Laboratories, repair benches and small production rooms keep reagents, samples and parts that are spoiled by moisture and by light. They need a cabinet desiccator: a closed bench cabinet with a door, two shelves and a charge of silica gel. It works at room pressure, without vacuum, solvent vapour or mains power.

Users must see the goods and read the humidity with the door shut. Ultraviolet and blue light must be kept off the goods. Shelf heights are changed without tools. The cabinet stands loose on a flat bench and is wiped with water and neutral detergent. A cracked wall must be replaceable without scrapping the cabinet.

We expect to sell 1,000 a year. It is a mid-priced product: cost matters, but buyers expect laboratory finish. The maker builds laboratory furniture and small equipment. It has general metal, sheet, plastics and assembly shops, and ordinary suppliers of castings, mouldings, profiles, glass, rubber, coatings and hardware.

| Need | Target or limit |
|---|---|
| Size over everything, W x H x D | at most 650 x 650 x 700 mm |
| Empty mass | at most 22 kg |
| Spread load | 25 kg a shelf, 65 kg in all |
| Usable shelf area | at least 420 x 450 mm |
| Shelf height steps | at most 40 mm |
| Loaded shelf drawn out, cabinet standing | at least 200 mm |
| Room for gel | at least 1 kg, dried in its container at 100 °C |
| Humidity one day after closing | at most 25 % RH |
| Door | at most 45 N to open; swings at least 120° |
| Temperature | -10 to 60 °C |

# The design

**What the loads and the moisture ask for**

Full load is 25 kg on each shelf and 15 kg on the floor. A shelf drawn out is a second case, because its load moves towards the front feet and bends the part that hangs free.

The cabinet holds about 0.15 m³ of air. At 23 °C and 50 % RH that air carries about 10 g/m³, so each full change brings in 1.5 g of water. Silica gel takes up about a tenth of its weight at 25 % RH. A 150 g sachet therefore covers about ten air changes. Leaks matter more than the first charge of air, so the seals come first.

**A frame with loose panes, not a bonded box**

A bonded acrylic box has few parts. In 10 mm sheet, six walls of 555 mm square weigh 22 kg, which uses the whole mass limit before shelves go in. Thinner walls would have to carry 50 kg of shelf load through ledges or holes in a plastic that crazes under stress. A cracked wall also means a new box.

I choose an aluminium frame that carries the load and holds the panes captive. The body is a 555 mm cube of 25 mm square tube with 1.5 mm walls. Fins 10 mm high form grooves for the panes. The front bars have no fins towards the opening, so the opening is a clear 505 x 505 mm.

The see-through walls are 5 mm amber acrylic, which filters the light and still shows the goods. Amber glass resists scratches and alcohol better, but five panes in 4 mm glass would add 5 kg and bring the cabinet to 23 kg. The floor need not be clear. It is 5 mm phenolic laminate, about three times as stiff as acrylic, and sags little more than 1 mm under 15 kg.

**Panes that grow more than their frame**

Acrylic grows about 47 millionths per kelvin more than aluminium. From 20 to 60 °C each edge of a 499 mm pane moves 499/2 x 47e-6 x 40 = 0.47 mm. Each edge has 3 mm of empty room and still laps the fins by 7 mm.

The groove is 7 mm wide. The pane lies on one fin, and a 2 mm bead of elastic polyurethane fills the gap to the other. At a pane's corner the movement is 0.66 mm, a shear of 33 %. Sealant reaches the groove's floor only in a 5 mm plug at each corner, where it closes the fins' mitre. Filling the whole edge would block the room that the pane grows into.

**Moulded corners instead of welds**

A welded frame would need its sealing face dressed at every corner, and a pane could not be renewed without cutting metal. I press the tubes onto moulded corners of 30 % glass-filled polyamide. Each leg is 24 mm long and has crush ribs. A ring of sealant closes its root.

One moulding serves all eight body corners, 8,000 a year, and the lower four are drilled for the foot screws. A second moulding serves the door. The ribs alone do not hold the frame square: it stays clamped until the sealant sets, and the bonded panes then brace it.

**A door shut by its whole edge**

A latch pulls at one point and adds a second hand movement. Two magnetic tapes, 500 mm long, pull along nearly the whole handle side with 60 N. Each is 2 mm thick, so in contact they set a 4 mm gap between door and body. The hinges set the same gap on their side. A hollow sponge gasket 5.5 mm high is squeezed by 1.5 mm, or 27 %.

The gasket's push is estimated at 21 N at the handle. That leaves 60 - 21 = 39 N to open the door. The tapes have an even number of stripes, so one turned to face the other meets it north on south without a sideways offset.

The door's bars are 22 mm deep with an 8 mm rounded outer edge. The door weighs about 2.7 kg: 1.5 kg of pane, 0.9 kg of bars and the rest small parts. Two 50 mm steel butt hinges, rated at 6 kg a pair, carry it.

**Shelves that move without tools and keep their load behind the front feet**

Telescopic slides would be smoother, but changing a height would mean unscrewing them. Full extension is also dangerous here. At 515 mm the load's centre is 250 mm ahead of the front feet, and 25 kg x 250 mm exceeds 18 kg x 265 mm, so an otherwise empty cabinet would fall forward.

I use plain channel rails, hooked into four slotted uprights with 15 slots at 30 mm pitch. With a shelf drawn 200 mm, its load's centre is still 77 mm behind the body's front face and 65 mm behind the feet's centres.

Plain rails alone would let a shelf come right out, and 25 kg could fall on the user or pull the cabinet over. Two saddles of 2 mm stainless steel therefore stop each shelf at 200 mm. At 250 mm the pull that draws a full shelf would already tip an otherwise empty cabinet. A saddle straddles the rail's upper flange. Its inner leg stands in a slot in the shelf, and its outer leg travels behind the rail until it meets the front upright. A pull of 90 N presses each inner leg on the shelf's sheet with 45 N / (2 x 0.8 mm²) = 28 MPa. To free the shelf, each saddle is pushed up from below with a finger and lifted off.

Each shelf is 0.8 mm stainless steel, 495 x 515 mm, with folded edges 12 mm deep. The front and rear edges share the load: 123 N x 490 mm / 8 = 7,500 N·mm each. With 20 mm of top sheet counted, an edge has a section modulus of about 60 mm³. The stress is 125 MPa against a yield of about 215 MPa. At 200 mm out, the side edges see about two thirds of that. Thirty-six 20 mm holes let vapour through.

**Gel and humidity reading**

The gel lies in a melamine tray of 300 x 240 x 30 mm. Its hollow averages 655 cm² over 27.5 mm of depth, which gives 1.8 L, or 1.26 kg of gel at 0.7 kg/L. A thermoplastic tray would be cheaper but could soften in the oven. A bought thermo-hygrometer sits in a spring clip on the door, with its face 1 mm behind the pane.

**Making 1,000 a year**

Bars take about 8 m of profile per cabinet, or 8 km a year, which justifies extrusion dies. They are sawn, mitred at the fins, drilled where needed and anodised. Uprights and rails are extruded too, then milled.

Panes and floor are plain squares cut from sheet. Shelves, their stops and the clip are laser-cut and folded, which needs no press tools. The handle is bent rod. Tray and feet are pressed in moulds.

Hinges, gasket, magnetic tape, hygrometer, gel, rivets, rivet nuts and screws are bought.

**Building it round the panes**

1. Build the lower frame round the floor and press on the posts.
2. Slide in the side and rear panes, stand in the uprights and rivet their lower ends.
3. Build the top frame round its pane, press it on and rivet the uprights' upper ends.
4. Clamp the frame square, centre the panes and gun in the seals.
5. Fit the feet, the rivet nuts in the hinge post and the first tape on the opposite post, then rails, shelves, their stops and the filled tray.
6. Build the door round its pane, with the clip already on its top bar. Seal it, then add handle, rivet nuts, hygrometer and gasket.
7. Lay the second tape on the first, where it finds its own place. Hang the door and close it onto the tape's adhesive.

**Check against the brief**

- Size: met, 560.5 x 560 x 617 mm with hinge, feet and handle.
- Mass: met, 18 kg.
- Load: to be tested. The shelf edges have margin, but the thin sheet between them will dish. The rails' hooks are still to be worked out: with a shelf drawn, the front pair carries nearly all its load.
- Shelf area: met, 469 mm between the stops x 515 mm.
- Height steps: met, 30 mm.
- Drawn shelf: to be tested at 200 mm, where the stops hold it. In the top slot a full shelf takes a pull of 79 N at a friction of 0.3, and about 90 N tips the otherwise empty cabinet with its door open. At 250 mm 64 N would.
- Gel: room met, 1.26 kg when filled level; the sachet supplied holds only 150 g. Repeated drying at 100 °C is to be tested.
- Humidity: to be tested.
- Door: swing met, 189.5°. The 39 N opening force is to be tested.
- Temperature: the panes have room enough; the seals are to be tested at both ends.
- Light: to be tested on the sheet supplied, as is reading the goods and the display through it.
- Replacing a wall: not shown. In the door, one bar comes off with its two corners. A body pane comes free only when a whole side of the frame, four bars with their corners, is drawn off. A way to do that without damage must be worked out, or one fin of each groove made removable.
- Cost: not costed; parts and assembly have to be priced at 1,000 a year.

The stops end a shelf's travel, but a hard pull against them can still tip the cabinet. Before release the cabinet, otherwise empty and with its door open, must stay standing when a full shelf in the top slot is drawn against them. The margin over 79 N is thin, so a lower top slot or ballast at the rear has to raise the 90 N. A shelf whose stops are left off still comes right out, so the instructions must have them put back before the shelf is loaded.

Two other weak spots stay open. The door's only end stop is its hinge leaves, and an estimated 20 N at the handle beyond that point bends them; a separate door stop has to be added. Alcohol crazes the panes, though water and neutral detergent do not; the cabinet needs a warning label.

design.py (build123d, millimetres) builds the pieces and their assembly, and ends with product, the parts list, where each made piece names the folder of its shop programs. Its other words: bodies: what moves as one, the first standing still; joins: how the copies of a body hold; joints: a tree, each at 0 in the pose drawn; after: joints that move first; holds_by: the pair that keeps a setting, or hand, or load; loose: taken away before the rest moves; stops: copies that meet at the end of a range; order: each copy with the way it comes from, and how far; show: about six seconds of the product at work; set: formed after fitting; tube: a soft hose that may be pinched shut; bends: pressed aside as the other moves; carries: the load of its use; yearly: how many are made in a year; spec: the ratings, loads, sizes and flows of such a product. Part 1 of 2:

FILE: design.py
"""Cabinet desiccator: an aluminium frame with amber acrylic panes, a magnetic door, two shelves and a gel tray."""
from math import atan, cos, degrees, radians, sin, tan

from build123d import *


# Frame
SIZE = 555  # the body is a cube
HALF = SIZE / 2
TUBE = 25
WALL = 1.5
FIN = 10  # height of the fins that hold a pane
GROOVE = 7
GROOVE_BACK = GROOVE + 2 * WALL
EDGE_R = 1
TIP_R = 0.5
BAR_L = SIZE - 2 * TUBE

# Corners
LEG_L = 24
LEG_WALL = 1.8  # at the leg's tip
LEG_R = 1.4
RIB_W, RIB_H, RIB_EDGE, RIB_LEAD, RIB_RAMP = 0.6, 0.2, 5, 4, 13  # crush ribs, with sealant between them
GRIP = 0.08  # the ribs stand this much wider than the tube's bore
DRAFT = 0.6
CUBE_WALL, CORE_SINK = 3, 1.5  # one leg's core hollows the cube, the others end in its wall
CUBE_R = 1.5
BOSS_D, BOSS_H = 5.5, 12  # takes the foot screw

# Panes and their seals
PANE_T = 5
PANE_ROOM = 3  # at each edge, free of sealant; from -20 to 70 C a pane's edge moves 0.6 either way
PANE = BAR_L - 2 * PANE_ROOM
SEAL_PLUG = 5  # for this length from each corner the sealant goes down to the groove's floor

# Door
DOOR_T = 22
DOOR_R = 8
MAGNET_L, MAGNET_W, MAGNET_T = 500, 13, 2  # rubber tape of 0.2 T, 60 N a pair
MAGNET_POLES, MARK_W, MARK_D = 4, 0.5, 0.2  # lengthwise stripes N S N S; a groove marks the north edge
GAP = 2 * MAGNET_T
GASKET_W, GASKET_T, GASKET_WALL, GASKET_TAIL = 9, 5.5, 1, 1.5  # hollow P section, squeezed 27 %: 20 N a metre, 21 N at the handle
GASKET_R, GASKET_INSET, GASKET_VENT = 25, 1, 1.5
HANDLE_D, HANDLE_CENTRES, HANDLE_OUT, HANDLE_R = 8, 128, 32, 12
HANDLE_RISE = 90  # above the door's middle
HANDLE_U = (TUBE + FIN) / 2  # from the door's edge
HANDLE_THREAD, HANDLE_TAP, HANDLE_CORE, HANDLE_BORE = 4, 10, 3.3, 12.5  # M4
HANDLE_HOLE, HANDLE_ACCESS = 4.5, 7.5  # the heads are bedded in sealant; the magnetic tape covers the larger holes
CAP_D, CAP_H, CAP_KEY, CAP_SOCKET = 7, 4, 3, 2.2  # ISO 4762 M4

# Butt hinge 50 x 30
HINGE_L, HINGE_W, HINGE_T = 50, 30, 1.5
KNUCKLES, PIN_D = 5, 2.5
KNUCKLE_D = PIN_D + 2 * HINGE_T
HINGE_HOLE, HINGE_SINK, HINGE_HOLE_X, HINGE_HOLE_PITCH = 3.6, 6.3, 9, 34
HINGE_PITCH = 308
HINGE_OPEN = 180 + 2 * degrees(atan(PIN_D / HINGE_W))  # the leaves' outer edges meet
HINGE_SCREWS = [s * HINGE_PITCH / 2 + t * HINGE_HOLE_PITCH / 2 for s in (-1, 1) for t in (-1, 1)]

# M3 screws in flush blind rivet nuts, for the hinges
SCREW_D, SCREW_PITCH, SCREW_L = 3, 0.5, 10
SCREW_HEAD, SCREW_RIM = 5.5, 0.4  # ISO 7046: flush in the leaf's countersink
NUT_HOLE, NUT_D, NUT_L, NUT_NECK, NUT_THREAD, NUT_HEAD = 5, 4.9, 9, 3.7, 3.7, 6

# Tapping screws 2.9 x 6.5: the holder goes on the door's top bar before the door is glazed
TAPPER_D, TAPPER_L, TAPPER_POINT, PAN_D, PAN_H = 2.9, 6.5, 2.3, 5.5, 2.4
TAPPER_PILOT, CLEAR_D = 2.3, 3.4

# Blind rivets 3.2 x 8, for the uprights
RIVET_D, RIVET_HEAD, RIVET_RIM, RIVET_CROWN, RIVET_BULB, MANDREL_D = 3.2, 6.7, 0.45, 1.3, 4.6, 2
RIVET_HOLE, RIVET_CLEAR = 3.3, 3.7  # in the bar, and wider in the upright for the frame's tolerance

# Uprights
UPRIGHT_W, UPRIGHT_D, UPRIGHT_WEB = 20, 12, 2
UPRIGHT_PITCH = 435
UPRIGHT_LAP = 14  # the web laps over the side bars
UPRIGHT_PLAY = 0.25  # at each end of the flanges
UPRIGHT_RIVET = BAR_L / 2 + 4.5  # the riveter's nose clears the fins
SLOT_L, SLOT_H, SLOT_PITCH, SLOTS = 12, 3.4, 30, 15
FIRST_SLOT = -209  # its floor, from the cabinet's middle
SLOT_FLOORS = [FIRST_SLOT + k * SLOT_PITCH for k in range(SLOTS)]
FACE_X = BAR_L / 2 - UPRIGHT_WEB

# Rails and shelves
RAIL_W, RAIL_H, RAIL_T = 11, 16, 1.5
HOOK_W, HOOK_L, HOOK_ANGLE = 7.5, 5, 55  # its finger rises behind the upright's web
HOOK_PLAY, HEEL_BACK = 0.4, 0.6  # its heel fills the slot, so that a drawn shelf can't lift the rail
HOOK_PIVOT = (-UPRIGHT_WEB / 2, RAIL_T)  # the rail rolls in about this point
SHELF_W, SHELF_D, SHELF_H = 495, 515, 12
SHEET_T = BEND_R = 0.8
HEM_L = 4  # stiffens the front and rear edges
RUNNER_W, RUNNER_SHORT = 5, 2  # the side edges are folded under: they slide flat, and carry a drawn shelf
VENT_D, VENT_PITCH, VENT_X, VENT_Y = 20, 50, 150, 157.5  # four fields of nine holes
VENTS = [(sx * VENT_X + i * VENT_PITCH, sy * VENT_Y + j * VENT_PITCH)
         for sx in (-1, 1) for sy in (-1, 1) for i in (-1, 0, 1) for j in (-1, 0, 1)]
SHELF_SLOTS = (2, 9)

# Shelf stops: saddles over the rails, lifted off by hand
DRAWN = 200  # here their outer legs meet the front uprights
STOP_T, STOP_LEG = 2, 8  # the legs reach this far below the shelf's top
STOP_PLAY, STOP_FIT = 3, 0.2  # beside the rail, and round the tongue in the shelf's slot
STOP_RISE = RAIL_H - RAIL_T - SHELF_H + 0.3  # from the shelf's top, just over the rail
STOP_W, STOP_TONGUE = 30, 24
STOP_OUTER_W = UPRIGHT_PITCH - UPRIGHT_W - 2 * DRAWN  # centred, so that a shelf goes in either way round
STOP_X = RAIL_W + STOP_PLAY + STOP_T / 2  # from the rail's back to the inner leg

# Tray and gel
TRAY_W, TRAY_D, TRAY_H, TRAY_T = 300, 240, 30, 2.5
TRAY_R, TRAY_SLOPE, TRAY_FOOT_R = 10, 11, 4
RIM_W, RIM_H, RIM_R = 3.5, 4, 1
TRAY_X, TRAY_Y = -3, 210
TRAY_LIFT = 14  # degrees: its way out, over the sill and under the shelf
SACHET_L, SACHET_W, SACHET_H, SACHET_SEAM = 240, 90, 11, 8
SACHET_Y = -35

# Hygrometer and holder
METER_W, METER_H, METER_T, METER_R = 52, 39, 15, 1
METER_X, METER_DROP = 209, 27  # its top below the door's top bar
BEZEL_W, BEZEL_H, LCD_W, LCD_H = 43, 27, 36, 18
BEZEL_X, BEZEL_Z, BEZEL_T = -3.5, 3, 2
LCD_SUNK = KEY_PROUD = 0.5
KEY_W, KEY_H, KEY_X, KEY_PITCH = 5.5, 7.5, 21.5, 8.5
HOLDER_W, CLIP_W = 22, 16
EAR_W, EAR_L, EAR_ANGLE = 8, 3, 35  # both jaws flare by 2 to each side, where the hygrometer slides in
SHOULDER = 3.5  # above the upper jaw, the neck narrows to the clip
HOLDER_PLAY, JAW_ANGLE = 0.6, 5  # the clip is wider than the hygrometer, and its lower jaw is bent in to press
HOLDER_PINCH = 0.35  # the share of the squeeze that the upper jaw gives
HOLDER_NECK, HOLDER_REACH = 11.5, 12.5  # from the door's back: to the neck, to the hygrometer's face
HOLDER_SCREWS, HOLDER_SCREW_V = (-15, 15), 6  # beside the neck, and from the door's back
FLANGE_W, FLANGE_R = 40, 2

# Feet
FOOT_W, FOOT_H, FOOT_R, FOOT_TAPER = 20, 5, 3, 20
FOOT_SCREW_D, FOOT_SCREW_L, FOOT_SCREW_HEAD, FOOT_SINK = 2.5, 12, 5, 1.5
FOOT_PILOT_D, FOOT_PILOT_L = 2.2, 9.5

MID_Z = FOOT_H + HALF
FLOOR_Z = FOOT_H + WALL + PANE_T
CORNER = (Align.MIN, Align.MIN)
ON_BASE = (Align.CENTER, Align.CENTER, Align.MIN)
UNDER_BASE = (Align.CENTER, Align.CENTER, Align.MAX)


def tube_outline(depth, outer_r, inset=0):
    """A tube's outline, its outer corner at the origin; inset gives its bore."""
    with BuildSketch() as outline:
        with Locations((inset, inset)):
            Rectangle(TUBE - 2 * inset, depth - 2 * inset, align=CORNER)
        small = TIP_R if inset == WALL else LEG_R
        fillet(outline.vertices().sort_by_distance((0, 0))[1:], small)
        fillet(outline.vertices().sort_by_distance((0, 0))[0], max(outer_r - inset, small))
    return outline.sketch


def bar_section(depth=TUBE, outer_r=EDGE_R, grooves=1):
    """A tube with a pair of fins for each pane, flush with its outer faces."""
    with BuildSketch() as section:
        Rectangle(TUBE, depth, align=CORNER)
        with Locations((TUBE, 0), (TUBE, WALL + GROOVE)):
            Rectangle(FIN, WALL, align=CORNER)
        if grooves == 2:
            with Locations((0, TUBE), (WALL + GROOVE, TUBE)):
                Rectangle(WALL, FIN, align=CORNER)
        fillet(section.vertices().sort_by_distance((0, 0))[1:], TIP_R)
        fillet(section.vertices().sort_by_distance((0, 0))[0], outer_r)
        add(tube_outline(depth, outer_r, WALL), mode=Mode.SUBTRACT)
    return section.sketch


def door_section():
    return bar_section(DOOR_T, DOOR_R)


def bar(section, grooves=1, holes=()):
    """A bar along z: the tube is cut square, the fins are mitred. Each hole (place, way, d, countersink) passes one wall."""
    with BuildPart() as part:
        extrude(section, amount=BAR_L / 2, both=True)
        for plane, way in ((Plane.XZ, (0, 1, 0)), (Plane.YZ, (1, 0, 0)))[:grooves]:
            with BuildSketch(plane):
                Polygon((TUBE, BAR_L / 2), (TUBE + FIN, BAR_L / 2 - FIN), (TUBE + FIN, BAR_L / 2), align=None)
                mirror(about=Plane.XZ)
            extrude(amount=GROOVE_BACK + TIP_R, dir=way, mode=Mode.SUBTRACT)
        for place, way, d, sink in holes:
            with Locations(Plane(place, z_dir=way)):
                Cylinder(d / 2, WALL, align=ON_BASE, mode=Mode.SUBTRACT)
                if sink:
                    Cone(sink / 2, d / 2, (sink - d) / 2, align=ON_BASE, mode=Mode.SUBTRACT)
    return part.part


SIDE_BAR_HOLES = [((TUBE, HALF - UPRIGHT_RIVET, s * UPRIGHT_PITCH / 2), (-1, 0, 0), RIVET_HOLE, 0) for s in (-1, 1)]
HINGE_POST_HOLES = [((HINGE_HOLE_X - GAP / 2, 0, z), (0, 1, 0), NUT_HOLE, NUT_HEAD) for z in HINGE_SCREWS]
HINGE_STILE_HOLES = [((0, DOOR_T + GAP / 2 - HINGE_HOLE_X, z), (1, 0, 0), NUT_HOLE, NUT_HEAD) for z in HINGE_SCREWS]
HANDLE_STILE_HOLES = [((HANDLE_U, v, HANDLE_RISE + s * HANDLE_CENTRES / 2), (0, way, 0), d, 0)
                      for v, way, d in ((0, 1, HANDLE_HOLE), (DOOR_T, -1, HANDLE_ACCESS)) for s in (-1, 1)]
DOOR_HEAD_HOLES = [((TUBE, DOOR_T - HOLDER_SCREW_V, METER_X + x), (-1, 0, 0), TAPPER_PILOT, 0) for x in HOLDER_SCREWS]


def make_side_bar():
    return bar(bar_section(grooves=2), 2, SIDE_BAR_HOLES)


def make_rear_bar():
    return bar(bar_section(grooves=2), 2)


def make_front_bar():
    return bar(bar_section())


def make_hinge_post():
    return bar(bar_section(), holes=HINGE_POST_HOLES)


def make_door_sill():
    return bar(door_section())


def make_door_head():
    return bar(door_section(), holes=DOOR_HEAD_HOLES)


def make_handle_stile():
    return bar(door_section(), holes=HANDLE_STILE_HOLES)


def make_hinge_stile():
    return bar(door_section(), holes=HINGE_STILE_HOLES)


def leg(depth, outer_r):
    """A corner's leg on its shoulder at z = 0: a drafted plug with two straight crush ribs on each face."""
    first = max(RIB_EDGE, outer_r + WALL)  # clear of the rounded edge
    with BuildPart() as plug:
        extrude(tube_outline(depth, outer_r, WALL - GRIP / 2), amount=LEG_L - RIB_LEAD)
        extrude(plug.faces().sort_by(Axis.Z)[-1], amount=RIB_LEAD / 2, taper=RIB_RAMP)
        with BuildSketch():
            with Locations((first, depth / 2), (TUBE - RIB_EDGE, depth / 2)):
                Rectangle(RIB_W, depth)
            with Locations((TUBE / 2, first), (TUBE / 2, depth - RIB_EDGE)):
                Rectangle(TUBE, RIB_W)
        extrude(amount=LEG_L, mode=Mode.INTERSECT)
        extrude(tube_outline(depth, outer_r, WALL + RIB_H), amount=LEG_L, taper=DRAFT)
    return plug.part


def leg_core(depth, outer_r, sink):
    """The hollow of a leg, which goes on into the cube by sink."""
    mouth = WALL + RIB_H + LEG_L * tan(radians(DRAFT)) + LEG_WALL
    with BuildPart() as core:
        extrude(Pos(0, 0, LEG_L) * tube_outline(depth, outer_r, mouth), amount=-LEG_L - sink, taper=DRAFT)
        fillet(core.edges().group_by(Axis.Z)[0], LEG_R / 2)
    return core.part


def make_top_corner():
    """The outer corner is the origin; the legs point along x, y and z."""
    shoulders = [Plane((0, 0, TUBE)), Plane((TUBE, 0, 0), (0, 1, 0), (1, 0, 0)), Plane((0, TUBE, 0), (0, 0, 1), (0, 1, 0))]
    plug = leg(TUBE, EDGE_R)
    with BuildPart() as corner:
        Box(TUBE, TUBE, TUBE, align=Align.MIN)
        fillet(corner.edges().sort_by_distance((0, 0, 0))[:3], CUBE_R)
        for shoulder, sink in zip(shoulders, (TUBE - CUBE_WALL, CORE_SINK, CORE_SINK)):
            add(shoulder * plug)
            add(shoulder * leg_core(TUBE, EDGE_R, sink), mode=Mode.SUBTRACT)
        with BuildSketch(Plane.XY.offset(CUBE_WALL)), Locations((TUBE / 2, TUBE / 2)):
            Circle(BOSS_D / 2)
        extrude(amount=BOSS_H - CUBE_WALL, taper=2 * DRAFT)
    return corner.part


def make_foot_corner():
    with BuildPart() as corner:
        add(make_top_corner())
        with Locations((TUBE / 2, TUBE / 2)):
            Cylinder(FOOT_PILOT_D / 2, FOOT_PILOT_L, align=ON_BASE, mode=Mode.SUBTRACT)
    return corner.part


def make_door_corner():
    """The door's face lies on z = 0; the legs point along x and y."""
    lean = DOOR_T * tan(radians(DRAFT))
    with BuildPart() as corner:
        with BuildSketch(Plane.XY), Locations((lean, lean)):
            Rectangle(TUBE - lean, TUBE - lean, align=CORNER)
        with BuildSketch(Plane.XY.offset(DOOR_T)):
            Rectangle(TUBE, TUBE, align=CORNER)
        loft(ruled=True)
        fillet(corner.edges().sort_by_distance((0, 0, 0))[:3], DOOR_R)
        shoulder = Plane((TUBE, 0, 0), (0, 1, 0), (1, 0, 0))
        diagonal = Plane((0, 0, 0), z_dir=(1, -1, 0))
        plug = shoulder * leg(DOOR_T, DOOR_R)
        add([plug, plug.mirror(diagonal)])
        add(shoulder * leg_core(DOOR_T, DOOR_R, TUBE - CUBE_WALL), mode=Mode.SUBTRACT)
        add((shoulder * leg_core(DOOR_T, DOOR_R, CORE_SINK)).mirror(diagonal), mode=Mode.SUBTRACT)
    return corner.part


def make_pane():
    with BuildPart() as pane:
        Box(PANE, PANE, PANE_T, align=ON_BASE)
    return pane.part


def make_floor():
    return make_pane()


def make_glazing_seal():
    """A bead of elastic sealant between one fin and a pane that lies on the other, at z = 0. Four plugs shut the fins' mitres."""
    opening = BAR_L - 2 * (FIN - TIP_R)
    with BuildPart() as seal:
        Box(BAR_L, BAR_L, GROOVE, align=ON_BASE)
        fillet(seal.edges().filter_by(Plane.XY), TIP_R)
        Box(opening, opening, GROOVE, align=ON_BASE, mode=Mode.SUBTRACT)
        add(make_pane(), mode=Mode.SUBTRACT)
        with BuildSketch(), PolarLocations(BAR_L / 2, 4):  # the room that the pane grows into
            Rectangle(2 * PANE_ROOM, BAR_L - 2 * SEAL_PLUG)
        extrude(amount=GROOVE, mode=Mode.SUBTRACT)
    return seal.part


def make_gasket():
    """One length off the roll, curved over the corners, its ends butted and bonded. It sticks on z = 0, its bulb inward."""
    edge, bulb = HALF - GASKET_INSET, GASKET_T / 2
    centre = edge - GASKET_W + bulb
    with BuildSketch() as path:
        RectangleRounded(2 * edge, 2 * edge, GASKET_R)
    with BuildPart() as gasket:
        with BuildSketch(Plane.XZ):
            with Locations((centre, 0)):
                Rectangle(GASKET_W - bulb, GASKET_TAIL, align=CORNER)
            with Locations((centre, bulb)):
                Circle(bulb)
                Circle(bulb - GASKET_WALL, mode=Mode.SUBTRACT)
        sweep(path=path.wire())
        with Locations(Plane((-centre, 0, bulb), z_dir=(-1, 0, 0))):  # the bulb breathes to the room
            Cylinder(GASKET_VENT / 2, GASKET_T, align=ON_BASE, mode=Mode.SUBTRACT)
    return gasket.part


def make_magnetic_strip():
    """Its working face lies on y = 0 and reads N S N S along x. Turned about z to face its like, it reads S N S N, and they pull in line."""
    with BuildPart() as strip:
        Box(MAGNET_W, MAGNET_T, MAGNET_L, align=(Align.CENTER, Align.MIN, Align.CENTER))
        with Locations(((MAGNET_W / MAGNET_POLES - MAGNET_W) / 2, 0)):
            Box(MARK_W, 2 * MARK_D, MAGNET_L, mode=Mode.SUBTRACT)
    return strip.part


def make_handle():
    """Its feet stand on y = 0."""
    end = HANDLE_CENTRES / 2
    with BuildPart() as handle:
        with BuildLine(Plane.YZ):
            FilletPolyline((0, -end), (-HANDLE_OUT, -end), (-HANDLE_OUT, end), (0, end), radius=HANDLE_R)
        with BuildSketch(Plane.XZ), Locations((0, -end)):
            Circle(HANDLE_D / 2)
        sweep()
        with BuildSketch(Plane.XZ), Locations((0, -end), (0, end)):
            Circle(HANDLE_THREAD / 2)
        extrude(amount=HANDLE_TAP, mode=Mode.SUBTRACT)
        with BuildSketch(Plane.XZ), Locations((0, -end), (0, end)):
            Circle(HANDLE_CORE / 2)
        extrude(amount=HANDLE_BORE, mode=Mode.SUBTRACT)
    return handle.part


def hinge_leaf(side, knuckles):
    """Open flat, its back on z = 0, the pin along y."""
    pitch = HINGE_L / KNUCKLES
    leaf_w = (HINGE_W - KNUCKLE_D) / 2 - 0.2
    with BuildPart() as leaf:
        with Locations((side * (HINGE_W - leaf_w) / 2, 0)):
            Box(leaf_w, HINGE_L, HINGE_T, align=ON_BASE)
        fillet(leaf.edges().filter_by(Axis.Z).group_by(Axis.X)[-1 if side > 0 else 0], HINGE_T / 2)
        for k in knuckles:
            y = (k + 0.5) * pitch - HINGE_L / 2
            wide = pitch - 0.15 * (0 < k < KNUCKLES - 1)  # play between the knuckles
            with Locations((side * (KNUCKLE_D / 4 + 0.1), y)):
                Box(KNUCKLE_D / 2 + 0.2, wide, HINGE_T, align=ON_BASE)
            with Locations(Location((0, y, KNUCKLE_D / 2), (90, 0, 0))):
                Cylinder(KNUCKLE_D / 2, wide)
        with Locations(*[(side * HINGE_HOLE_X, s * HINGE_HOLE_PITCH / 2, HINGE_T) for s in (-1, 1)]):
            CounterSinkHole(HINGE_HOLE / 2, HINGE_SINK / 2, counter_sink_angle=90)
    return leaf.part


def make_hinge_fixed_leaf():
    with BuildPart() as leaf:
        add(hinge_leaf(-1, range(0, KNUCKLES, 2)))
        with Locations(Location((0, 0, KNUCKLE_D / 2), (90, 0, 0))):
            Cylinder(PIN_D / 2, HINGE_L)
    return leaf.part


def make_hinge_moving_leaf():
    with BuildPart() as leaf:
        add(hinge_leaf(1, range(1, KNUCKLES, 2)))
        with Locations(Location((0, 0, KNUCKLE_D / 2), (90, 0, 0))):
            Cylinder(PIN_D / 2 + 0.03, HINGE_L, mode=Mode.SUBTRACT)
    return leaf.part


def upright_section():
    """The face that the rails lie on is x = 0."""
    with BuildSketch() as section:
        Rectangle(UPRIGHT_D, UPRIGHT_W, align=(Align.MAX, Align.CENTER))
        with Locations((-UPRIGHT_WEB, 0)):
            Rectangle(UPRIGHT_D, UPRIGHT_W - 2 * WALL, align=(Align.MAX, Align.CENTER), mode=Mode.SUBTRACT)
        fillet(section.vertices(), TIP_R)
    return section.sketch


def make_upright():
    with BuildPart() as upright:
        extrude(upright_section(), amount=BAR_L / 2 + UPRIGHT_LAP, both=True)
        with Locations(*[(-UPRIGHT_WEB, 0, s * (BAR_L / 2 - UPRIGHT_PLAY + UPRIGHT_LAP)) for s in (-1, 1)]):
            Box(UPRIGHT_D, UPRIGHT_W, 2 * UPRIGHT_LAP, align=(Align.MAX, Align.CENTER, Align.CENTER), mode=Mode.SUBTRACT)
        with BuildSketch(Plane.YZ):
            with Locations(*[(0, z + SLOT_H / 2) for z in SLOT_FLOORS]):
                SlotOverall(SLOT_L, SLOT_H)
            with Locations((0, -UPRIGHT_RIVET), (0, UPRIGHT_RIVET)):
                Circle(RIVET_CLEAR / 2)
        extrude(amount=-UPRIGHT_WEB, mode=Mode.SUBTRACT)
    return upright.part


def rail_section():
    """A channel with a hook along its back; the origin is the front edge of the slot's floor."""
    t, low, heel, slope = RAIL_T, RAIL_T - RAIL_H, SLOT_H - HOOK_PLAY, radians(HOOK_ANGLE)
    px, py = HOOK_PIVOT
    tip_x, tip_y = px - HOOK_L * cos(slope), py + HOOK_L * sin(slope)
    corners = [(0, 0, 0), (0, low, t + TIP_R), (RAIL_W, low, TIP_R), (RAIL_W, low + t, TIP_R), (t, low + t, TIP_R),
               (t, 0, TIP_R), (RAIL_W, 0, TIP_R), (RAIL_W, t, TIP_R),
               (-HEEL_BACK, t, TIP_R), (-HEEL_BACK, heel, TIP_R), (px - (heel - py) / tan(slope), heel, TIP_R),
               (tip_x, tip_y, TIP_R), (tip_x - t * sin(slope), tip_y - t * cos(slope), TIP_R), (px - t * tan(slope / 2), 0, t)]
    with BuildSketch() as section:
        Polygon(*[(x, y) for x, y, _ in corners], align=None)
        for x, y, radius in corners[1:]:
            fillet(section.vertices().sort_by_distance((x, y))[0], radius)
    return section.sketch


def make_rail():
    with BuildPart() as rail:
        extrude(rail_section(), amount=SHELF_D / 2, both=True)
        with BuildSketch(Plane.YZ):
            Rectangle(RAIL_H, SHELF_D)
            with Locations((0, -UPRIGHT_PITCH / 2), (0, UPRIGHT_PITCH / 2)):
                Rectangle(RAIL_H, HOOK_W, mode=Mode.SUBTRACT)
        extrude(amount=-UPRIGHT_D, mode=Mode.SUBTRACT)
    return rail.part


def make_shelf():
    """The folded edges stand on z = 0: hemmed at front and rear, turned under as runners at the sides."""
    fold, m = BEND_R + SHEET_T, SHEET_T / 2
    x, y, top = SHELF_W / 2 - m, SHELF_D / 2 - m, SHELF_H - m
    with BuildPart() as shelf:
        with BuildSketch(Plane.XZ):
            with BuildLine() as side:
                FilletPolyline((0, top), (x, top), (x, m), (x + m - RUNNER_W, m), radius=fold - m)
            trace(side.line, line_width=SHEET_T)
            mirror(about=Plane.YZ)
        extrude(amount=SHELF_D / 2 - fold - RUNNER_SHORT, both=True)
        with BuildSketch(Plane.YZ):
            with BuildLine() as front:
                FilletPolyline((0, top), (y, top), (y, fold), radius=fold - m)
                curl = CenterArc((y + m - fold, fold), fold - m, 0, -180)
                Line(curl @ 1, curl @ 1 + Vector(0, HEM_L))
            trace(front.line, line_width=SHEET_T)
            mirror(about=Plane.YZ)
        extrude(amount=SHELF_W / 2 - fold, both=True)
        with Locations(*[(*vent, SHELF_H) for vent in VENTS]):
            Hole(VENT_D / 2, SHEET_T)
        with Locations((STOP_X - FACE_X, 0, SHELF_H), (FACE_X - STOP_X, 0, SHELF_H)):  # for the stops
            Box(STOP_T + 2 * STOP_FIT, STOP_TONGUE + 2 * STOP_FIT, 4 * SHEET_T, mode=Mode.SUBTRACT)
    return shelf.part


def make_shelf_stop():
    """A saddle over the rail, whose back is x = 0. Its shoulders stand on the shelf, z = 0."""
    outer, top = -STOP_PLAY - STOP_T / 2, STOP_RISE + STOP_T / 2
    with BuildPart() as stop:
        with BuildSketch(Plane.XZ):
            with BuildLine() as saddle:
                FilletPolyline((outer, -STOP_LEG), (outer, top), (STOP_X, top), (STOP_X, -STOP_LEG), radius=1.5 * STOP_T)
            trace(saddle.line, line_width=STOP_T)
        extrude(amount=STOP_W / 2, both=True)
        with Locations((STOP_PLAY, -STOP_W / 2), (STOP_PLAY, STOP_W / 2)):  # only the outer leg meets the upright
            Box(4 * STOP_PLAY, STOP_W - STOP_OUTER_W, 4 * STOP_LEG, align=(Align.MAX, Align.CENTER, Align.CENTER), mode=Mode.SUBTRACT)
        with Locations((STOP_X, -STOP_W / 2), (STOP_X, STOP_W / 2)):
            Box(2 * STOP_T, STOP_W - STOP_TONGUE, 2 * STOP_LEG, align=UNDER_BASE, mode=Mode.SUBTRACT)
    return stop.part


def make_tray():
    with BuildPart() as tray:
        with BuildSketch(Plane.XY.offset(TRAY_H)):
            RectangleRounded(TRAY_W - 2 * (RIM_W - TRAY_T), TRAY_D - 2 * (RIM_W - TRAY_T), TRAY_R)
        extrude(amount=-TRAY_H, taper=TRAY_SLOPE)
        fillet(tray.edges().group_by(Axis.Z)[0], TRAY_FOOT_R)
        with BuildSketch(Plane.XY.offset(TRAY_H - RIM_H)):
            RectangleRounded(TRAY_W, TRAY_D, TRAY_R + RIM_W - TRAY_T)
        extrude(amount=RIM_H, taper=2)
        with BuildPart(mode=Mode.SUBTRACT) as hollow:
            with BuildSketch(Plane.XY.offset(TRAY_H)):
                RectangleRounded(TRAY_W - 2 * RIM_W, TRAY_D - 2 * RIM_W, TRAY_R - TRAY_T)
            extrude(amount=TRAY_T - TRAY_H, taper=TRAY_SLOPE)
            fillet(hollow.edges().group_by(Axis.Z)[0], TRAY_FOOT_R - TRAY_T)
        fillet(tray.faces().sort_by(Axis.Z)[-1].edges(), RIM_R)
    return tray.part


def make_gel_sachet():
    with BuildPart() as sachet:
        with BuildSketch():
            RectangleRounded(SACHET_L - 2 * SACHET_SEAM, SACHET_W, SACHET_H)
        extrude(amount=SACHET_H)
        fillet(sachet.edges().filter_by(Plane.XY), 0.45 * SACHET_H)
        with Locations((0, 0, SACHET_H / 2)):
            Box(SACHET_L, SACHET_W - SACHET_H, 0.6)  # the welded ends
    return sachet.part


def make_hygrometer_case():
    """Its face lies on y = 0."""
    with BuildPart() as case:
        Box(METER_W, METER_T, METER_H, align=(Align.CENTER, Align.MIN, Align.CENTER))
        fillet(case.edges(), METER_R)
        with BuildSketch(Plane.XZ):
            with Locations((BEZEL_X, BEZEL_Z)):
                Rectangle(BEZEL_W, BEZEL_H)
            with Locations((KEY_X, BEZEL_Z)), GridLocations(0, KEY_PITCH, 1, 2):
                Rectangle(KEY_W, KEY_H)
        extrude(amount=-BEZEL_T, mode=Mode.SUBTRACT)
        with BuildSketch(Plane.YZ.offset(METER_W / 2)), Locations((METER_T / 2, 0)), GridLocations(0, 3, 1, 6):
            SlotOverall(METER_T / 2, 1.2)  # air reaches the sensor here
        extrude(amount=-BEZEL_T, mode=Mode.SUBTRACT)
    return case.part


def make_hygrometer_bezel():
    with BuildPart() as bezel:
        with BuildSketch(Plane.XZ):
            Rectangle(BEZEL_W, BEZEL_H)
            Rectangle(LCD_W, LCD_H, mode=Mode.SUBTRACT)
        extrude(amount=-BEZEL_T)
    return bezel.part


def make_hygrometer_display():
    with BuildPart() as display:
        with BuildSketch(Plane.XZ.offset(-LCD_SUNK)):
            Rectangle(LCD_W, LCD_H)
        extrude(amount=LCD_SUNK - BEZEL_T)
    return display.part


def make_hygrometer_key():
    with BuildPart() as key:
        with BuildSketch(Plane.XZ.offset(KEY_PROUD)):
            Rectangle(KEY_W, KEY_H)
        extrude(amount=-KEY_PROUD - BEZEL_T)
    return key.part


def holder_line():
    """The holder's centre line (y, z) from the door's back and the underside of its top bar: flange, neck, clip."""
    m = SHEET_T / 2
    flange, neck, back = -m, m - HOLDER_NECK, METER_T - HOLDER_REACH + m
    top = m - METER_DROP - HOLDER_PINCH
    bottom = top - METER_H - HOLDER_PLAY - SHEET_T
    tip = bottom + (back + HOLDER_REACH) * tan(radians(JAW_ANGLE))
    return [(0, flange), (neck, flange), (neck, top), (back, top), (back, bottom), (-HOLDER_REACH, tip)]


def make_holder():
    *_, neck, top, root, tip = [Vector(0, y, z) for y, z in holder_line()]
    jaw = (tip - root).normalized()
    with BuildPart() as holder:
        with BuildSketch(Plane.YZ):
            with BuildLine() as line:
                FilletPolyline(*holder_line(), radius=BEND_R + SHEET_T / 2)
            trace(line.line, line_width=SHEET_T)
        extrude(amount=HOLDER_W / 2, both=True)
        with BuildSketch(Plane.XY.offset(neck.Z + SHOULDER)):
            Rectangle(HOLDER_W, METER_H)
            Rectangle(CLIP_W, METER_H, mode=Mode.SUBTRACT)
        extrude(amount=-2 * METER_H, mode=Mode.SUBTRACT)
        for middle, way in (((neck + top) / 2, Vector(0, -1, 0)), (tip - jaw * EAR_W / 2, -jaw)):
            with BuildSketch(Plane(middle, (1, 0, 0), way)):
                with BuildLine() as ear:
                    bend = JernArc((CLIP_W / 2, 0), (1, 0), BEND_R + SHEET_T / 2, EAR_ANGLE)
                    PolarLine(bend @ 1, EAR_L, EAR_ANGLE)
                trace(ear.line, line_width=SHEET_T)
                mirror(about=Plane.YZ)
            extrude(amount=EAR_W / 2, both=True)
        with BuildSketch():  # hidden behind the door's lip
            RectangleRounded(FLANGE_W, HOLDER_NECK - BEND_R - SHEET_T, FLANGE_R, align=(Align.CENTER, Align.MAX))
            with Locations(*[(x, -HOLDER_SCREW_V) for x in HOLDER_SCREWS]):
                Circle(CLEAR_D / 2, mode=Mode.SUBTRACT)
        extrude(amount=-SHEET_T)
    return holder.part


def make_foot():
    """Its top lies on z = 0."""
    with BuildPart() as foot:
        with BuildSketch():
            RectangleRounded(FOOT_W, FOOT_W, FOOT_R)
        extrude(amount=-FOOT_H, taper=FOOT_TAPER)
        fillet(foot.edges().group_by(Axis.Z)[0], TIP_R)
        with Locations(Plane((0, 0, FOOT_SINK - FOOT_H), z_dir=(0, 0, -1))):
            CounterSinkHole(FOOT_SCREW_D / 2 + 0.1, FOOT_SCREW_HEAD / 2, counter_sink_angle=90)
            Cylinder(FOOT_SCREW_HEAD / 2, FOOT_SINK, align=ON_BASE, mode=Mode.SUBTRACT)
    return foot.part


def screw(head, d, length, point=0):
    """A cross-recess screw, its shank toward -z; head is the head's outline (r, z) from its top outward."""
    top = head[0][1]
    with BuildPart() as part:
        with BuildSketch(Plane.XZ):
            Polygon((0, top), *head, (d / 2, (point or 0.1 * d) - length), ((0.1 if point else 0.4) * d, -length), (0, -length), align=None)
        revolve(axis=Axis.Z)
        with BuildSketch(Plane.XY.offset(top)):
            Rectangle(d, 0.2 * d)
            Rectangle(0.2 * d, d)
        extrude(amount=-0.35 * d, mode=Mode.SUBTRACT)
    return part.part


def make_holder_screw():
    head = [(0.32 * PAN_D, PAN_H), (PAN_D / 2, 0.45 * PAN_H), (PAN_D / 2, 0), (TAPPER_D / 2, 0)]
    return screw(head, TAPPER_D, TAPPER_L, point=TAPPER_POINT)


def make_hinge_screw():
    head = [(SCREW_HEAD / 2, 0), (SCREW_HEAD / 2, -SCREW_RIM), (SCREW_D / 2, (SCREW_D - HINGE_SINK) / 2)]
    return screw(head, SCREW_D, SCREW_L)


def make_foot_screw():
    head = [(FOOT_SCREW_HEAD / 2, 0), (FOOT_SCREW_D / 2, (FOOT_SCREW_D - FOOT_SCREW_HEAD) / 2)]
    return screw(head, FOOT_SCREW_D, FOOT_SCREW_L, point=3)


def make_handle_screw():
    with BuildPart() as part:
        Cylinder(CAP_D / 2, CAP_H, align=ON_BASE)
        Cylinder(HANDLE_THREAD / 2, HANDLE_TAP, align=UNDER_BASE)
        with BuildSketch(Plane.XY.offset(CAP_H)):
            RegularPolygon(CAP_KEY / 2, 6, major_radius=False)
        extrude(amount=-CAP_SOCKET, mode=Mode.SUBTRACT)
    return part.part


def make_rivet_nut():
    """Its countersunk head ends flush at z = 0."""
    # as sold, without the collar that its neck folds to behind the wall
    with BuildPart() as nut:
        Cone(NUT_D / 2, NUT_HEAD / 2, (NUT_HEAD - NUT_D) / 2, align=UNDER_BASE)
        Cylinder(NUT_D / 2, NUT_L, align=UNDER_BASE)
        CounterBoreHole(SCREW_D / 2, NUT_NECK / 2, NUT_L - NUT_THREAD)
    return nut.part


def make_blind_rivet():
    """As set, with the stub of its mandrel; its head seats on z = 0."""
    r, back = RIVET_D / 2, -UPRIGHT_WEB - WALL
    with BuildPart() as rivet:
        with BuildSketch(Plane.XZ):
            with BuildLine():
                Polyline((RIVET_HEAD / 2, RIVET_RIM), (RIVET_HEAD / 2, 0), (r, 0), (r, back))
                ThreePointArc((r, back), (RIVET_BULB / 2, back - r), (r, back - RIVET_D))
                Polyline((r, back - RIVET_D), (0, back - RIVET_D), (0, RIVET_RIM), (MANDREL_D / 2, RIVET_RIM), (MANDREL_D / 2, RIVET_CROWN))
                RadiusArc((MANDREL_D / 2, RIVET_CROWN), (RIVET_HEAD / 2, RIVET_RIM), RIVET_HEAD)
            make_face()
        revolve(axis=Axis.Z)
    return rivet.part


def place(origin, u, v):
    """A place with its x along u and its y along v."""
    return Plane(origin, u, Vector(u).cross(Vector(v))).location

X, Y, Z = Vector(1, 0, 0), Vector(0, 1, 0), Vector(0, 0, 1)
MID = Pos(0, HALF, MID_Z)
ROUND_Z = [MID * Rot(0, 0, a) for a in (0, 90, 180, 270)]  # front left, front right, rear right, rear left
ROUND_Y = [MID * Rot(0, a, 0) for a in (0, 90, 180, 270)]  # left, top, right, bottom
SIDES = ROUND_Z[::2]  # left, right
DOOR_Y = -HALF - GAP - DOOR_T
PIVOT = (HALF + KNUCKLE_D / 2, -GAP / 2, MID_Z)

FOOT_CORNERS = [p * Pos(-HALF, -HALF, -HALF) for p in ROUND_Z]
TOP_CORNERS = [p * Rot(0, a, 0) * place((-HALF, -HALF, -HALF), Z, X) for p in SIDES for a in (90, 180)]  # gate marks to door and wall
SIDE_BARS = [p * place((-HALF, 0, s * HALF), X, -s * Z) for s in (-1, 1) for p in SIDES]
FRONT_BARS = [p * place((-HALF, -HALF, 0), Y, X) for p in ROUND_Y]
REAR_BARS = [p * place((-HALF, HALF, 0), X, -Y) for p in ROUND_Y]
DOOR_BARS = [p * place((-HALF, DOOR_Y, 0), X, Y) for p in ROUND_Y]
DOOR_CORNERS = [p * place((-HALF, DOOR_Y, -HALF), Z, X) for p in ROUND_Y]
INSET = HALF - WALL - GROOVE  # to the inner fins; each pane lies on one fin, its seal toward the other
PANES = [MID * place(*p) for p in (((0, 0, WALL - HALF), X, Y), ((-INSET, 0, 0), Z, Y), ((INSET, 0, 0), Y, Z), ((0, INSET, 0), Z, X),
                                   ((0, 0, INSET), X, Y), ((0, DOOR_Y + WALL + GROOVE, 0), X, Z))]  # floor, left, right, rear, top, door
UPRIGHTS = [p * Pos(-FACE_X, s * UPRIGHT_PITCH / 2, 0) for p in SIDES for s in (-1, 1)]
RAILS = [p * place((-FACE_X, 0, SLOT_FLOORS[k]), X, Z) for k in SHELF_SLOTS for p in SIDES]
SHELF_Z = [MID_Z + SLOT_FLOORS[k] + 2 * RAIL_T - RAIL_H for k in SHELF_SLOTS]
SHELF_STOPS = [p * Pos(-FACE_X, 0, z + SHELF_H - MID_Z) for z in SHELF_Z for p in SIDES]
HINGES = [place((HALF, -GAP / 2, MID_Z + s * HINGE_PITCH / 2), -Y, -Z) for s in (-1, 1)]
HINGE_NUTS = [place((HALF, s * HINGE_HOLE_X - GAP / 2, MID_Z + z), Y, Z) for s in (1, -1) for z in HINGE_SCREWS]
HANDLE = Pos(HANDLE_U - HALF, -GAP - DOOR_T, MID_Z + HANDLE_RISE)
HOLDER = Pos(METER_X, -GAP, MID_Z + BAR_L / 2)
METER = HOLDER * Pos(0, -HOLDER_REACH, -METER_DROP - METER_H / 2)
TRAY = Pos(TRAY_X, TRAY_Y, FLOOR_Z)
MAGNETS = [Pos(TUBE - HALF - MAGNET_W / 2, -MAGNET_T, MID_Z) * Rot(0, 0, a) for a in (0, 180)]  # on the post, on the door: north on south

if __name__ == "__main__":
    side_bar, rear_bar, front_bar = make_side_bar(), make_rear_bar(), make_front_bar()
    foot_corner, top_corner, door_corner = make_foot_corner(), make_top_corner(), make_door_corner()
    pane, seal, upright, rail = make_pane(), make_glazing_seal(), make_upright(), make_rail()
    shelf, shelf_stop = make_shelf(), make_shelf_stop()
    fixed_leaf, moving_leaf, magnet, key = make_hinge_fixed_leaf(), make_hinge_moving_leaf(), make_magnetic_strip(), make_hygrometer_key()
    holder_screw, hinge_screw, handle_screw = make_holder_screw(), make_hinge_screw(), make_handle_screw()
    foot, foot_screw, rivet, rivet_nut = make_foot(), make_foot_screw(), make_blind_rivet(), make_rivet_nut()
    assembly = Compound(children=[
        *[p * foot_corner for p in FOOT_CORNERS],  # Foot corner
        *[p * top_corner for p in TOP_CORNERS],  # Top corner
        *[p * side_bar for p in SIDE_BARS],  # Side bar
        *[p * rear_bar for p in REAR_BARS],  # Rear bar
        *[FRONT_BARS[k] * front_bar for k in (0, 1, 3)],  # Front bar
        FRONT_BARS[2] * make_hinge_post(),  # Hinge post-1
        PANES[0] * make_floor(),  # Floor-1
        *[p * pane for p in PANES[1:]],  # Pane
        *[p * seal for p in PANES],  # Glazing seal
        *[p * Pos(TUBE / 2, TUBE / 2) * foot for p in FOOT_CORNERS],  # Foot
        *[p * place((TUBE / 2, TUBE / 2, FOOT_SINK - FOOT_H), X, -Y) * foot_screw for p in FOOT_CORNERS],  # Foot screw
        *[p * upright for p in UPRIGHTS],  # Upright
        *[p * place((0, 0, s * UPRIGHT_RIVET), Y, Z) * rivet for p in UPRIGHTS for s in (-1, 1)],  # Blind rivet
        *[p * rail for p in RAILS],  # Rail
        *[Pos(0, HALF, z) * shelf for z in SHELF_Z],  # Shelf
        *[p * shelf_stop for p in SHELF_STOPS],  # Shelf stop
        TRAY * make_tray(),  # Tray-1
        TRAY * Pos(0, SACHET_Y, TRAY_T) * make_gel_sachet(),  # Gel sachet-1
        DOOR_BARS[0] * make_handle_stile(),  # Handle stile-1
        DOOR_BARS[1] * make_door_head(),  # Door head-1
        DOOR_BARS[2] * make_hinge_stile(),  # Hinge stile-1
        DOOR_BARS[3] * make_door_sill(),  # Door sill-1
        *[p * door_corner for p in DOOR_CORNERS],  # Door corner
        place((0, -GAP, MID_Z), Z, X) * make_gasket(),  # Gasket-1
        *[p * magnet for p in MAGNETS],  # Magnetic strip
        HANDLE * make_handle(),  # Handle-1
        *[HANDLE * place((0, WALL, s * HANDLE_CENTRES / 2), Z, X) * handle_screw for s in (-1, 1)],  # Handle screw
        *[p * fixed_leaf for p in HINGES],  # Hinge fixed leaf
        *[p * moving_leaf for p in HINGES],  # Hinge moving leaf
        *[p * rivet_nut for p in HINGE_NUTS],  # Rivet nut
        *[p * Pos(0, 0, HINGE_T) * hinge_screw for p in HINGE_NUTS],  # Hinge screw
        HOLDER * make_holder(),  # Holder-1
        *[HOLDER * place((x, -HOLDER_SCREW_V, -SHEET_T), X, -Y) * holder_screw for x in HOLDER_SCREWS],  # Holder screw
        METER * make_hygrometer_case(),  # Hygrometer case-1
        METER * Pos(BEZEL_X, 0, BEZEL_Z) * make_hygrometer_bezel(),  # Hygrometer bezel-1
        METER * Pos(BEZEL_X, 0, BEZEL_Z) * make_hygrometer_display(),  # Hygrometer display-1
        *[METER * Pos(KEY_X, 0, BEZEL_Z + s * KEY_PITCH / 2) * key for s in (-1, 1)],  # Hygrometer key
    ])


def copies(name, *numbers):
    return [f"{name}-{n}" for n in numbers]


def made(name, material, finish, **more):
    return {name: {"folder": name.lower().replace(" ", "_"), "material": material, "finish": finish, **more}}


def put(what, way=None, travel=LEG_L + 12):
    step = {"put": what if isinstance(what, list) else [what]}
    return step if way is None else {**step, "from": list(way), "travel": travel}


def sealed(*numbers):
    """The frame is clamped square and its panes are wedged central until the sealant has set."""
    return [{"put": [seal], "in_place": "poured"} for seal in copies("Glazing seal", *numbers)]


def rung(left, middle, right, *more):
    """A bar between two corners, and what else is fitted to it on the bench."""
    return {"group": middle, "steps": [put(middle), put(left, -X), put(right, X), *more]}


def hooked(n):
    """A rail goes in rolled upward, and is rolled down."""
    inward, pivot = (1, -1)[n % 2], RAILS[n] * Pos(*HOOK_PIVOT)
    return {"put": [f"Rail-{n + 1}"], "turn": {"at": list(pivot.position), "axis": [0, -inward, 0], "angle": HOOK_ANGLE},
            "path": [[inward * 30, 0, 0], [0, -SIZE, 0]]}


ANODISED, BLACK = ("aluminium 6063-T6", "aluminium"), ("PA6-GF30", "#23232b plastic")
HINGE = {"bought": "butt hinge 50 x 30 x 1.5, steel, countersunk for 2 screws M3 a leaf, 6 kg a pair", "material": "zinc steel", "finish": "zinc steel"}
HYGROMETER = {"bought": "digital thermo-hygrometer 52 x 39 x 15, 10 to 99 % RH, with its LR44 cell", "material": "ABS"}
M3 = {"d": SCREW_D, "pitch": SCREW_PITCH}
METER_PARTS = ["Hygrometer case-1", "Hygrometer bezel-1", "Hygrometer display-1", *copies("Hygrometer key", 1, 2)]
DOOR_FRAME = ["Handle stile-1", "Door head-1", "Hinge stile-1", "Door sill-1"]
FRONT_FRAME = ["Front bar-1", "Front bar-2", "Hinge post-1", "Front bar-3"]
FRONT_FACE = [*FRONT_FRAME, *copies("Foot corner", 1, 2), *copies("Top corner", 1, 2)]
POSTS = ["Front bar-1", "Hinge post-1", "Rear bar-3", "Rear bar-1"]
LOWER_BARS = ["Front bar-3", "Side bar-2", "Rear bar-4", "Side bar-1"]
UPPER_BARS = ["Front bar-2", "Side bar-4", "Rear bar-2", "Side bar-3"]
LEGS = [*[(f"{corner}-{k + 1}", tube) for corner, bars in (("Foot corner", LOWER_BARS), ("Top corner", UPPER_BARS))
          for k in range(4) for tube in (bars[k], bars[k - 1], POSTS[k])],
        *[(f"Door corner-{k + 1}", tube) for k in range(4) for tube in (DOOR_FRAME[k], DOOR_FRAME[k - 1])]]
GLAZED = [["Floor-1", *LOWER_BARS], ["Pane-1", "Front bar-1", "Rear bar-1", *copies("Side bar", 1, 3)],
          ["Pane-2", "Hinge post-1", "Rear bar-3", *copies("Side bar", 2, 4)], ["Pane-3", *copies("Rear bar", 1, 2, 3, 4)],
          ["Pane-4", *UPPER_BARS], ["Pane-5", *DOOR_FRAME]]
TRAY_WAY = [0, -cos(radians(TRAY_LIFT)), sin(radians(TRAY_LIFT))]
SHELF_BACK = (SIZE - SHELF_D) / 2 - GROOVE_BACK  # to the rear posts' fins
OPEN, TRAY_OUT = 110, 400
TRAY_WEIGHT = 4.7  # N, with the sachet
CATCH = [[0, 39], [0.05, 23], [0.1, 14], [0.2, 8], [0.3, 3.5], [0.5, 1]]  # degrees, N: the tapes' pull less the gasket's push
AT_HANDLE = {"grip": "Handle-1", "at": list((HANDLE * Pos(0, -HANDLE_OUT, 0)).position), "hold": "Front bar-2", "source": "worked",
             "by": [*copies("Magnetic strip", 1, 2), *[["Gasket-1", tube] for tube in FRONT_FRAME]]}


def shelf_acts(k):
    """The empty shelf, 18 N, slides on its two rails."""
    name = ("lower shelf", "upper shelf")[k - 1]
    both = {"joint": name, "grip": f"Shelf-{k}", "at": [0, HALF - SHELF_D / 2, SHELF_Z[k - 1] + SHELF_H / 2], "hold": "Front bar-1",
            "by": ["weight", *[[f"Shelf-{k}", tube] for tube in copies("Rail", 2 * k - 1, 2 * k)]], "source": "worked"}
    return [{"act": f"drawer: draw the {name}", "from": 0, "to": DRAWN, "curve": [[0, 7], [3, 5.5], [DRAWN, 5.5]], **both},
            {"act": f"drawer: push the {name} home", "from": DRAWN, "to": 0, "curve": [[DRAWN, 7], [DRAWN - 3, 5.5], [0, 5.5]], **both}]


product = {
    "name": "Cabinet desiccator with amber acrylic panes",
    "yearly": 1000,
    "pieces": {
        **made("Side bar", *ANODISED), **made("Rear bar", *ANODISED), **made("Front bar", *ANODISED), **made("Hinge post", *ANODISED),
        **made("Door sill", *ANODISED), **made("Door head", *ANODISED), **made("Handle stile", *ANODISED), **made("Hinge stile", *ANODISED),
        **made("Upright", *ANODISED), **made("Rail", *ANODISED),
        **made("Top corner", *BLACK), **made("Foot corner", *BLACK), **made("Door corner", *BLACK),
        **made("Pane", "acrylic", "clear #ff4000"),
        **made("Floor", "phenolic laminate", "dark grey plastic"),
        **made("Glazing seal", "cast polyurethane", "grey rubber"),  # elastic glazing sealant for acrylic, 35 Shore A
        **made("Handle", "stainless steel 304", "polished stainless steel"),
        **made("Shelf", "stainless steel 304", "stainless steel"),
        **made("Shelf stop", "stainless steel 304", "stainless steel"),
        **made("Holder", "stainless steel 304", "stainless steel", flexible=True),
        **made("Tray", "melamine", "white plastic"),
        **made("Foot", "rubber EPDM", "black rubber"),
        "Gasket": {"bought": "self-adhesive hollow P-profile seal 9 x 5.5, closed-cell EPDM sponge with a skin, 2.2 m off the roll",
                   "material": "foam", "finish": "dark grey foam", "grams": 22, "tube": GASKET_T},
        "Magnetic strip": {"bought": "self-adhesive magnetic tape 500 x 13 x 2, four poles N S N S, north edge marked, 60 N a pair",
                           "material": "ferrite magnet", "finish": "dark brown plastic", "grams": 47},
        "Hinge fixed leaf": {**HINGE, "grams": 13},
        "Hinge moving leaf": {**HINGE, "grams": 9},
        "Hygrometer case": {**HYGROMETER, "finish": "white plastic", "grams": 24},
        "Hygrometer bezel": {**HYGROMETER, "finish": "black plastic", "grams": 1},
        "Hygrometer display": {**HYGROMETER, "material": "glass", "finish": "#8a9488 plastic", "grams": 4},
        "Hygrometer key": {**HYGROMETER, "finish": "black plastic", "grams": 0.5},
        "Gel sachet": {"bought": "silica gel sachet 150 g", "material": "silica gel", "finish": "#f0e6d2 plastic", "grams": 150},
        "Blind rivet": {"bought": "steel blind rivet 3.2 x 8, dome, zinc steel, grip 3 to 5", "material": "zinc steel", "finish": "zinc steel", "grams": 0.7, "set": True},
        "Rivet nut": {"bought": "blind rivet nut M3, small countersunk head, sheet 0.5-2, steel", "material": "zinc steel", "finish": "zinc steel", "grams": 0.9,
                      "threads": [{**M3, "male": False, "from": [0, 0, NUT_THREAD - NUT_L], "to": [0, 0, -NUT_L]}]},
        # the screws of hinges and handle go in with thread locker
        "Hinge screw": {"bought": "countersunk screw ISO 7046 M3 x 10", "material": "zinc steel", "finish": "zinc steel", "grams": 0.5,
                        "threads": [{**M3, "male": True, "from": [0, 0, (SCREW_D - HINGE_SINK) / 2], "to": [0, 0, -SCREW_L]}]},
        "Handle screw": {"bought": "ISO4762 M4x10"},
        "Holder screw": {"bought": "TAPPING 2.9x6.5"},
        "Foot screw": {"bought": "WOOD 2.5x12"},
    },
    "bodies": {
        "cabinet": [],
        "door": [*DOOR_FRAME, *copies("Door corner", 1, 2, 3, 4), "Pane-5", "Glazing seal-6", "Gasket-1",
                 "Magnetic strip-2", "Handle-1", *copies("Handle screw", 1, 2), *copies("Hinge moving leaf", 1, 2),
                 *copies("Hinge screw", 5, 6, 7, 8), *copies("Rivet nut", 5, 6, 7, 8), "Holder-1", *copies("Holder screw", 1, 2), *METER_PARTS],
        "lower shelf": ["Shelf-1", *copies("Shelf stop", 1, 2)],
        "upper shelf": ["Shelf-2", *copies("Shelf stop", 3, 4)],
        "tray": ["Tray-1", "Gel sachet-1"],
    },
    "joins": [
        # a ring of elastic sealant at each leg's root shuts the joint; to renew a pane, its seal is cut and a bar is tapped off
        *[[*pair, how] for pair in LEGS for how in ("press", "glue")],
        *[[f"Glazing seal-{k + 1}", other, "glue"] for k, others in enumerate(GLAZED) for other in others],
        # a rivet nut's neck is upset behind the tube's wall
        *[[f"Rivet nut-{n + 1}", tube, "crimp"] for n, tube in enumerate(4 * ["Hinge post-1"] + 4 * ["Hinge stile-1"])],
        *[["Gasket-1", tube, "glue"] for tube in DOOR_FRAME],
        ["Magnetic strip-1", "Front bar-1", "glue"],
        ["Magnetic strip-2", "Handle stile-1", "glue"],
        *[[f"Foot-{k}", f"Foot corner-{k}", "glue"] for k in (1, 2, 3, 4)],
        *[[f"Rail-{n + 1}", f"Upright-{2 * (n % 2) + k}", "rests"] for n in range(4) for k in (1, 2)],  # hooked in, at any slot
        *[[f"Shelf stop-{n}", f"Shelf-{(n + 1) // 2}", "rests"] for n in (1, 2, 3, 4)],
        ["Hygrometer case-1", "Holder-1", "clamp"],
        ["Gel sachet-1", "Tray-1", "rests"],
    ],
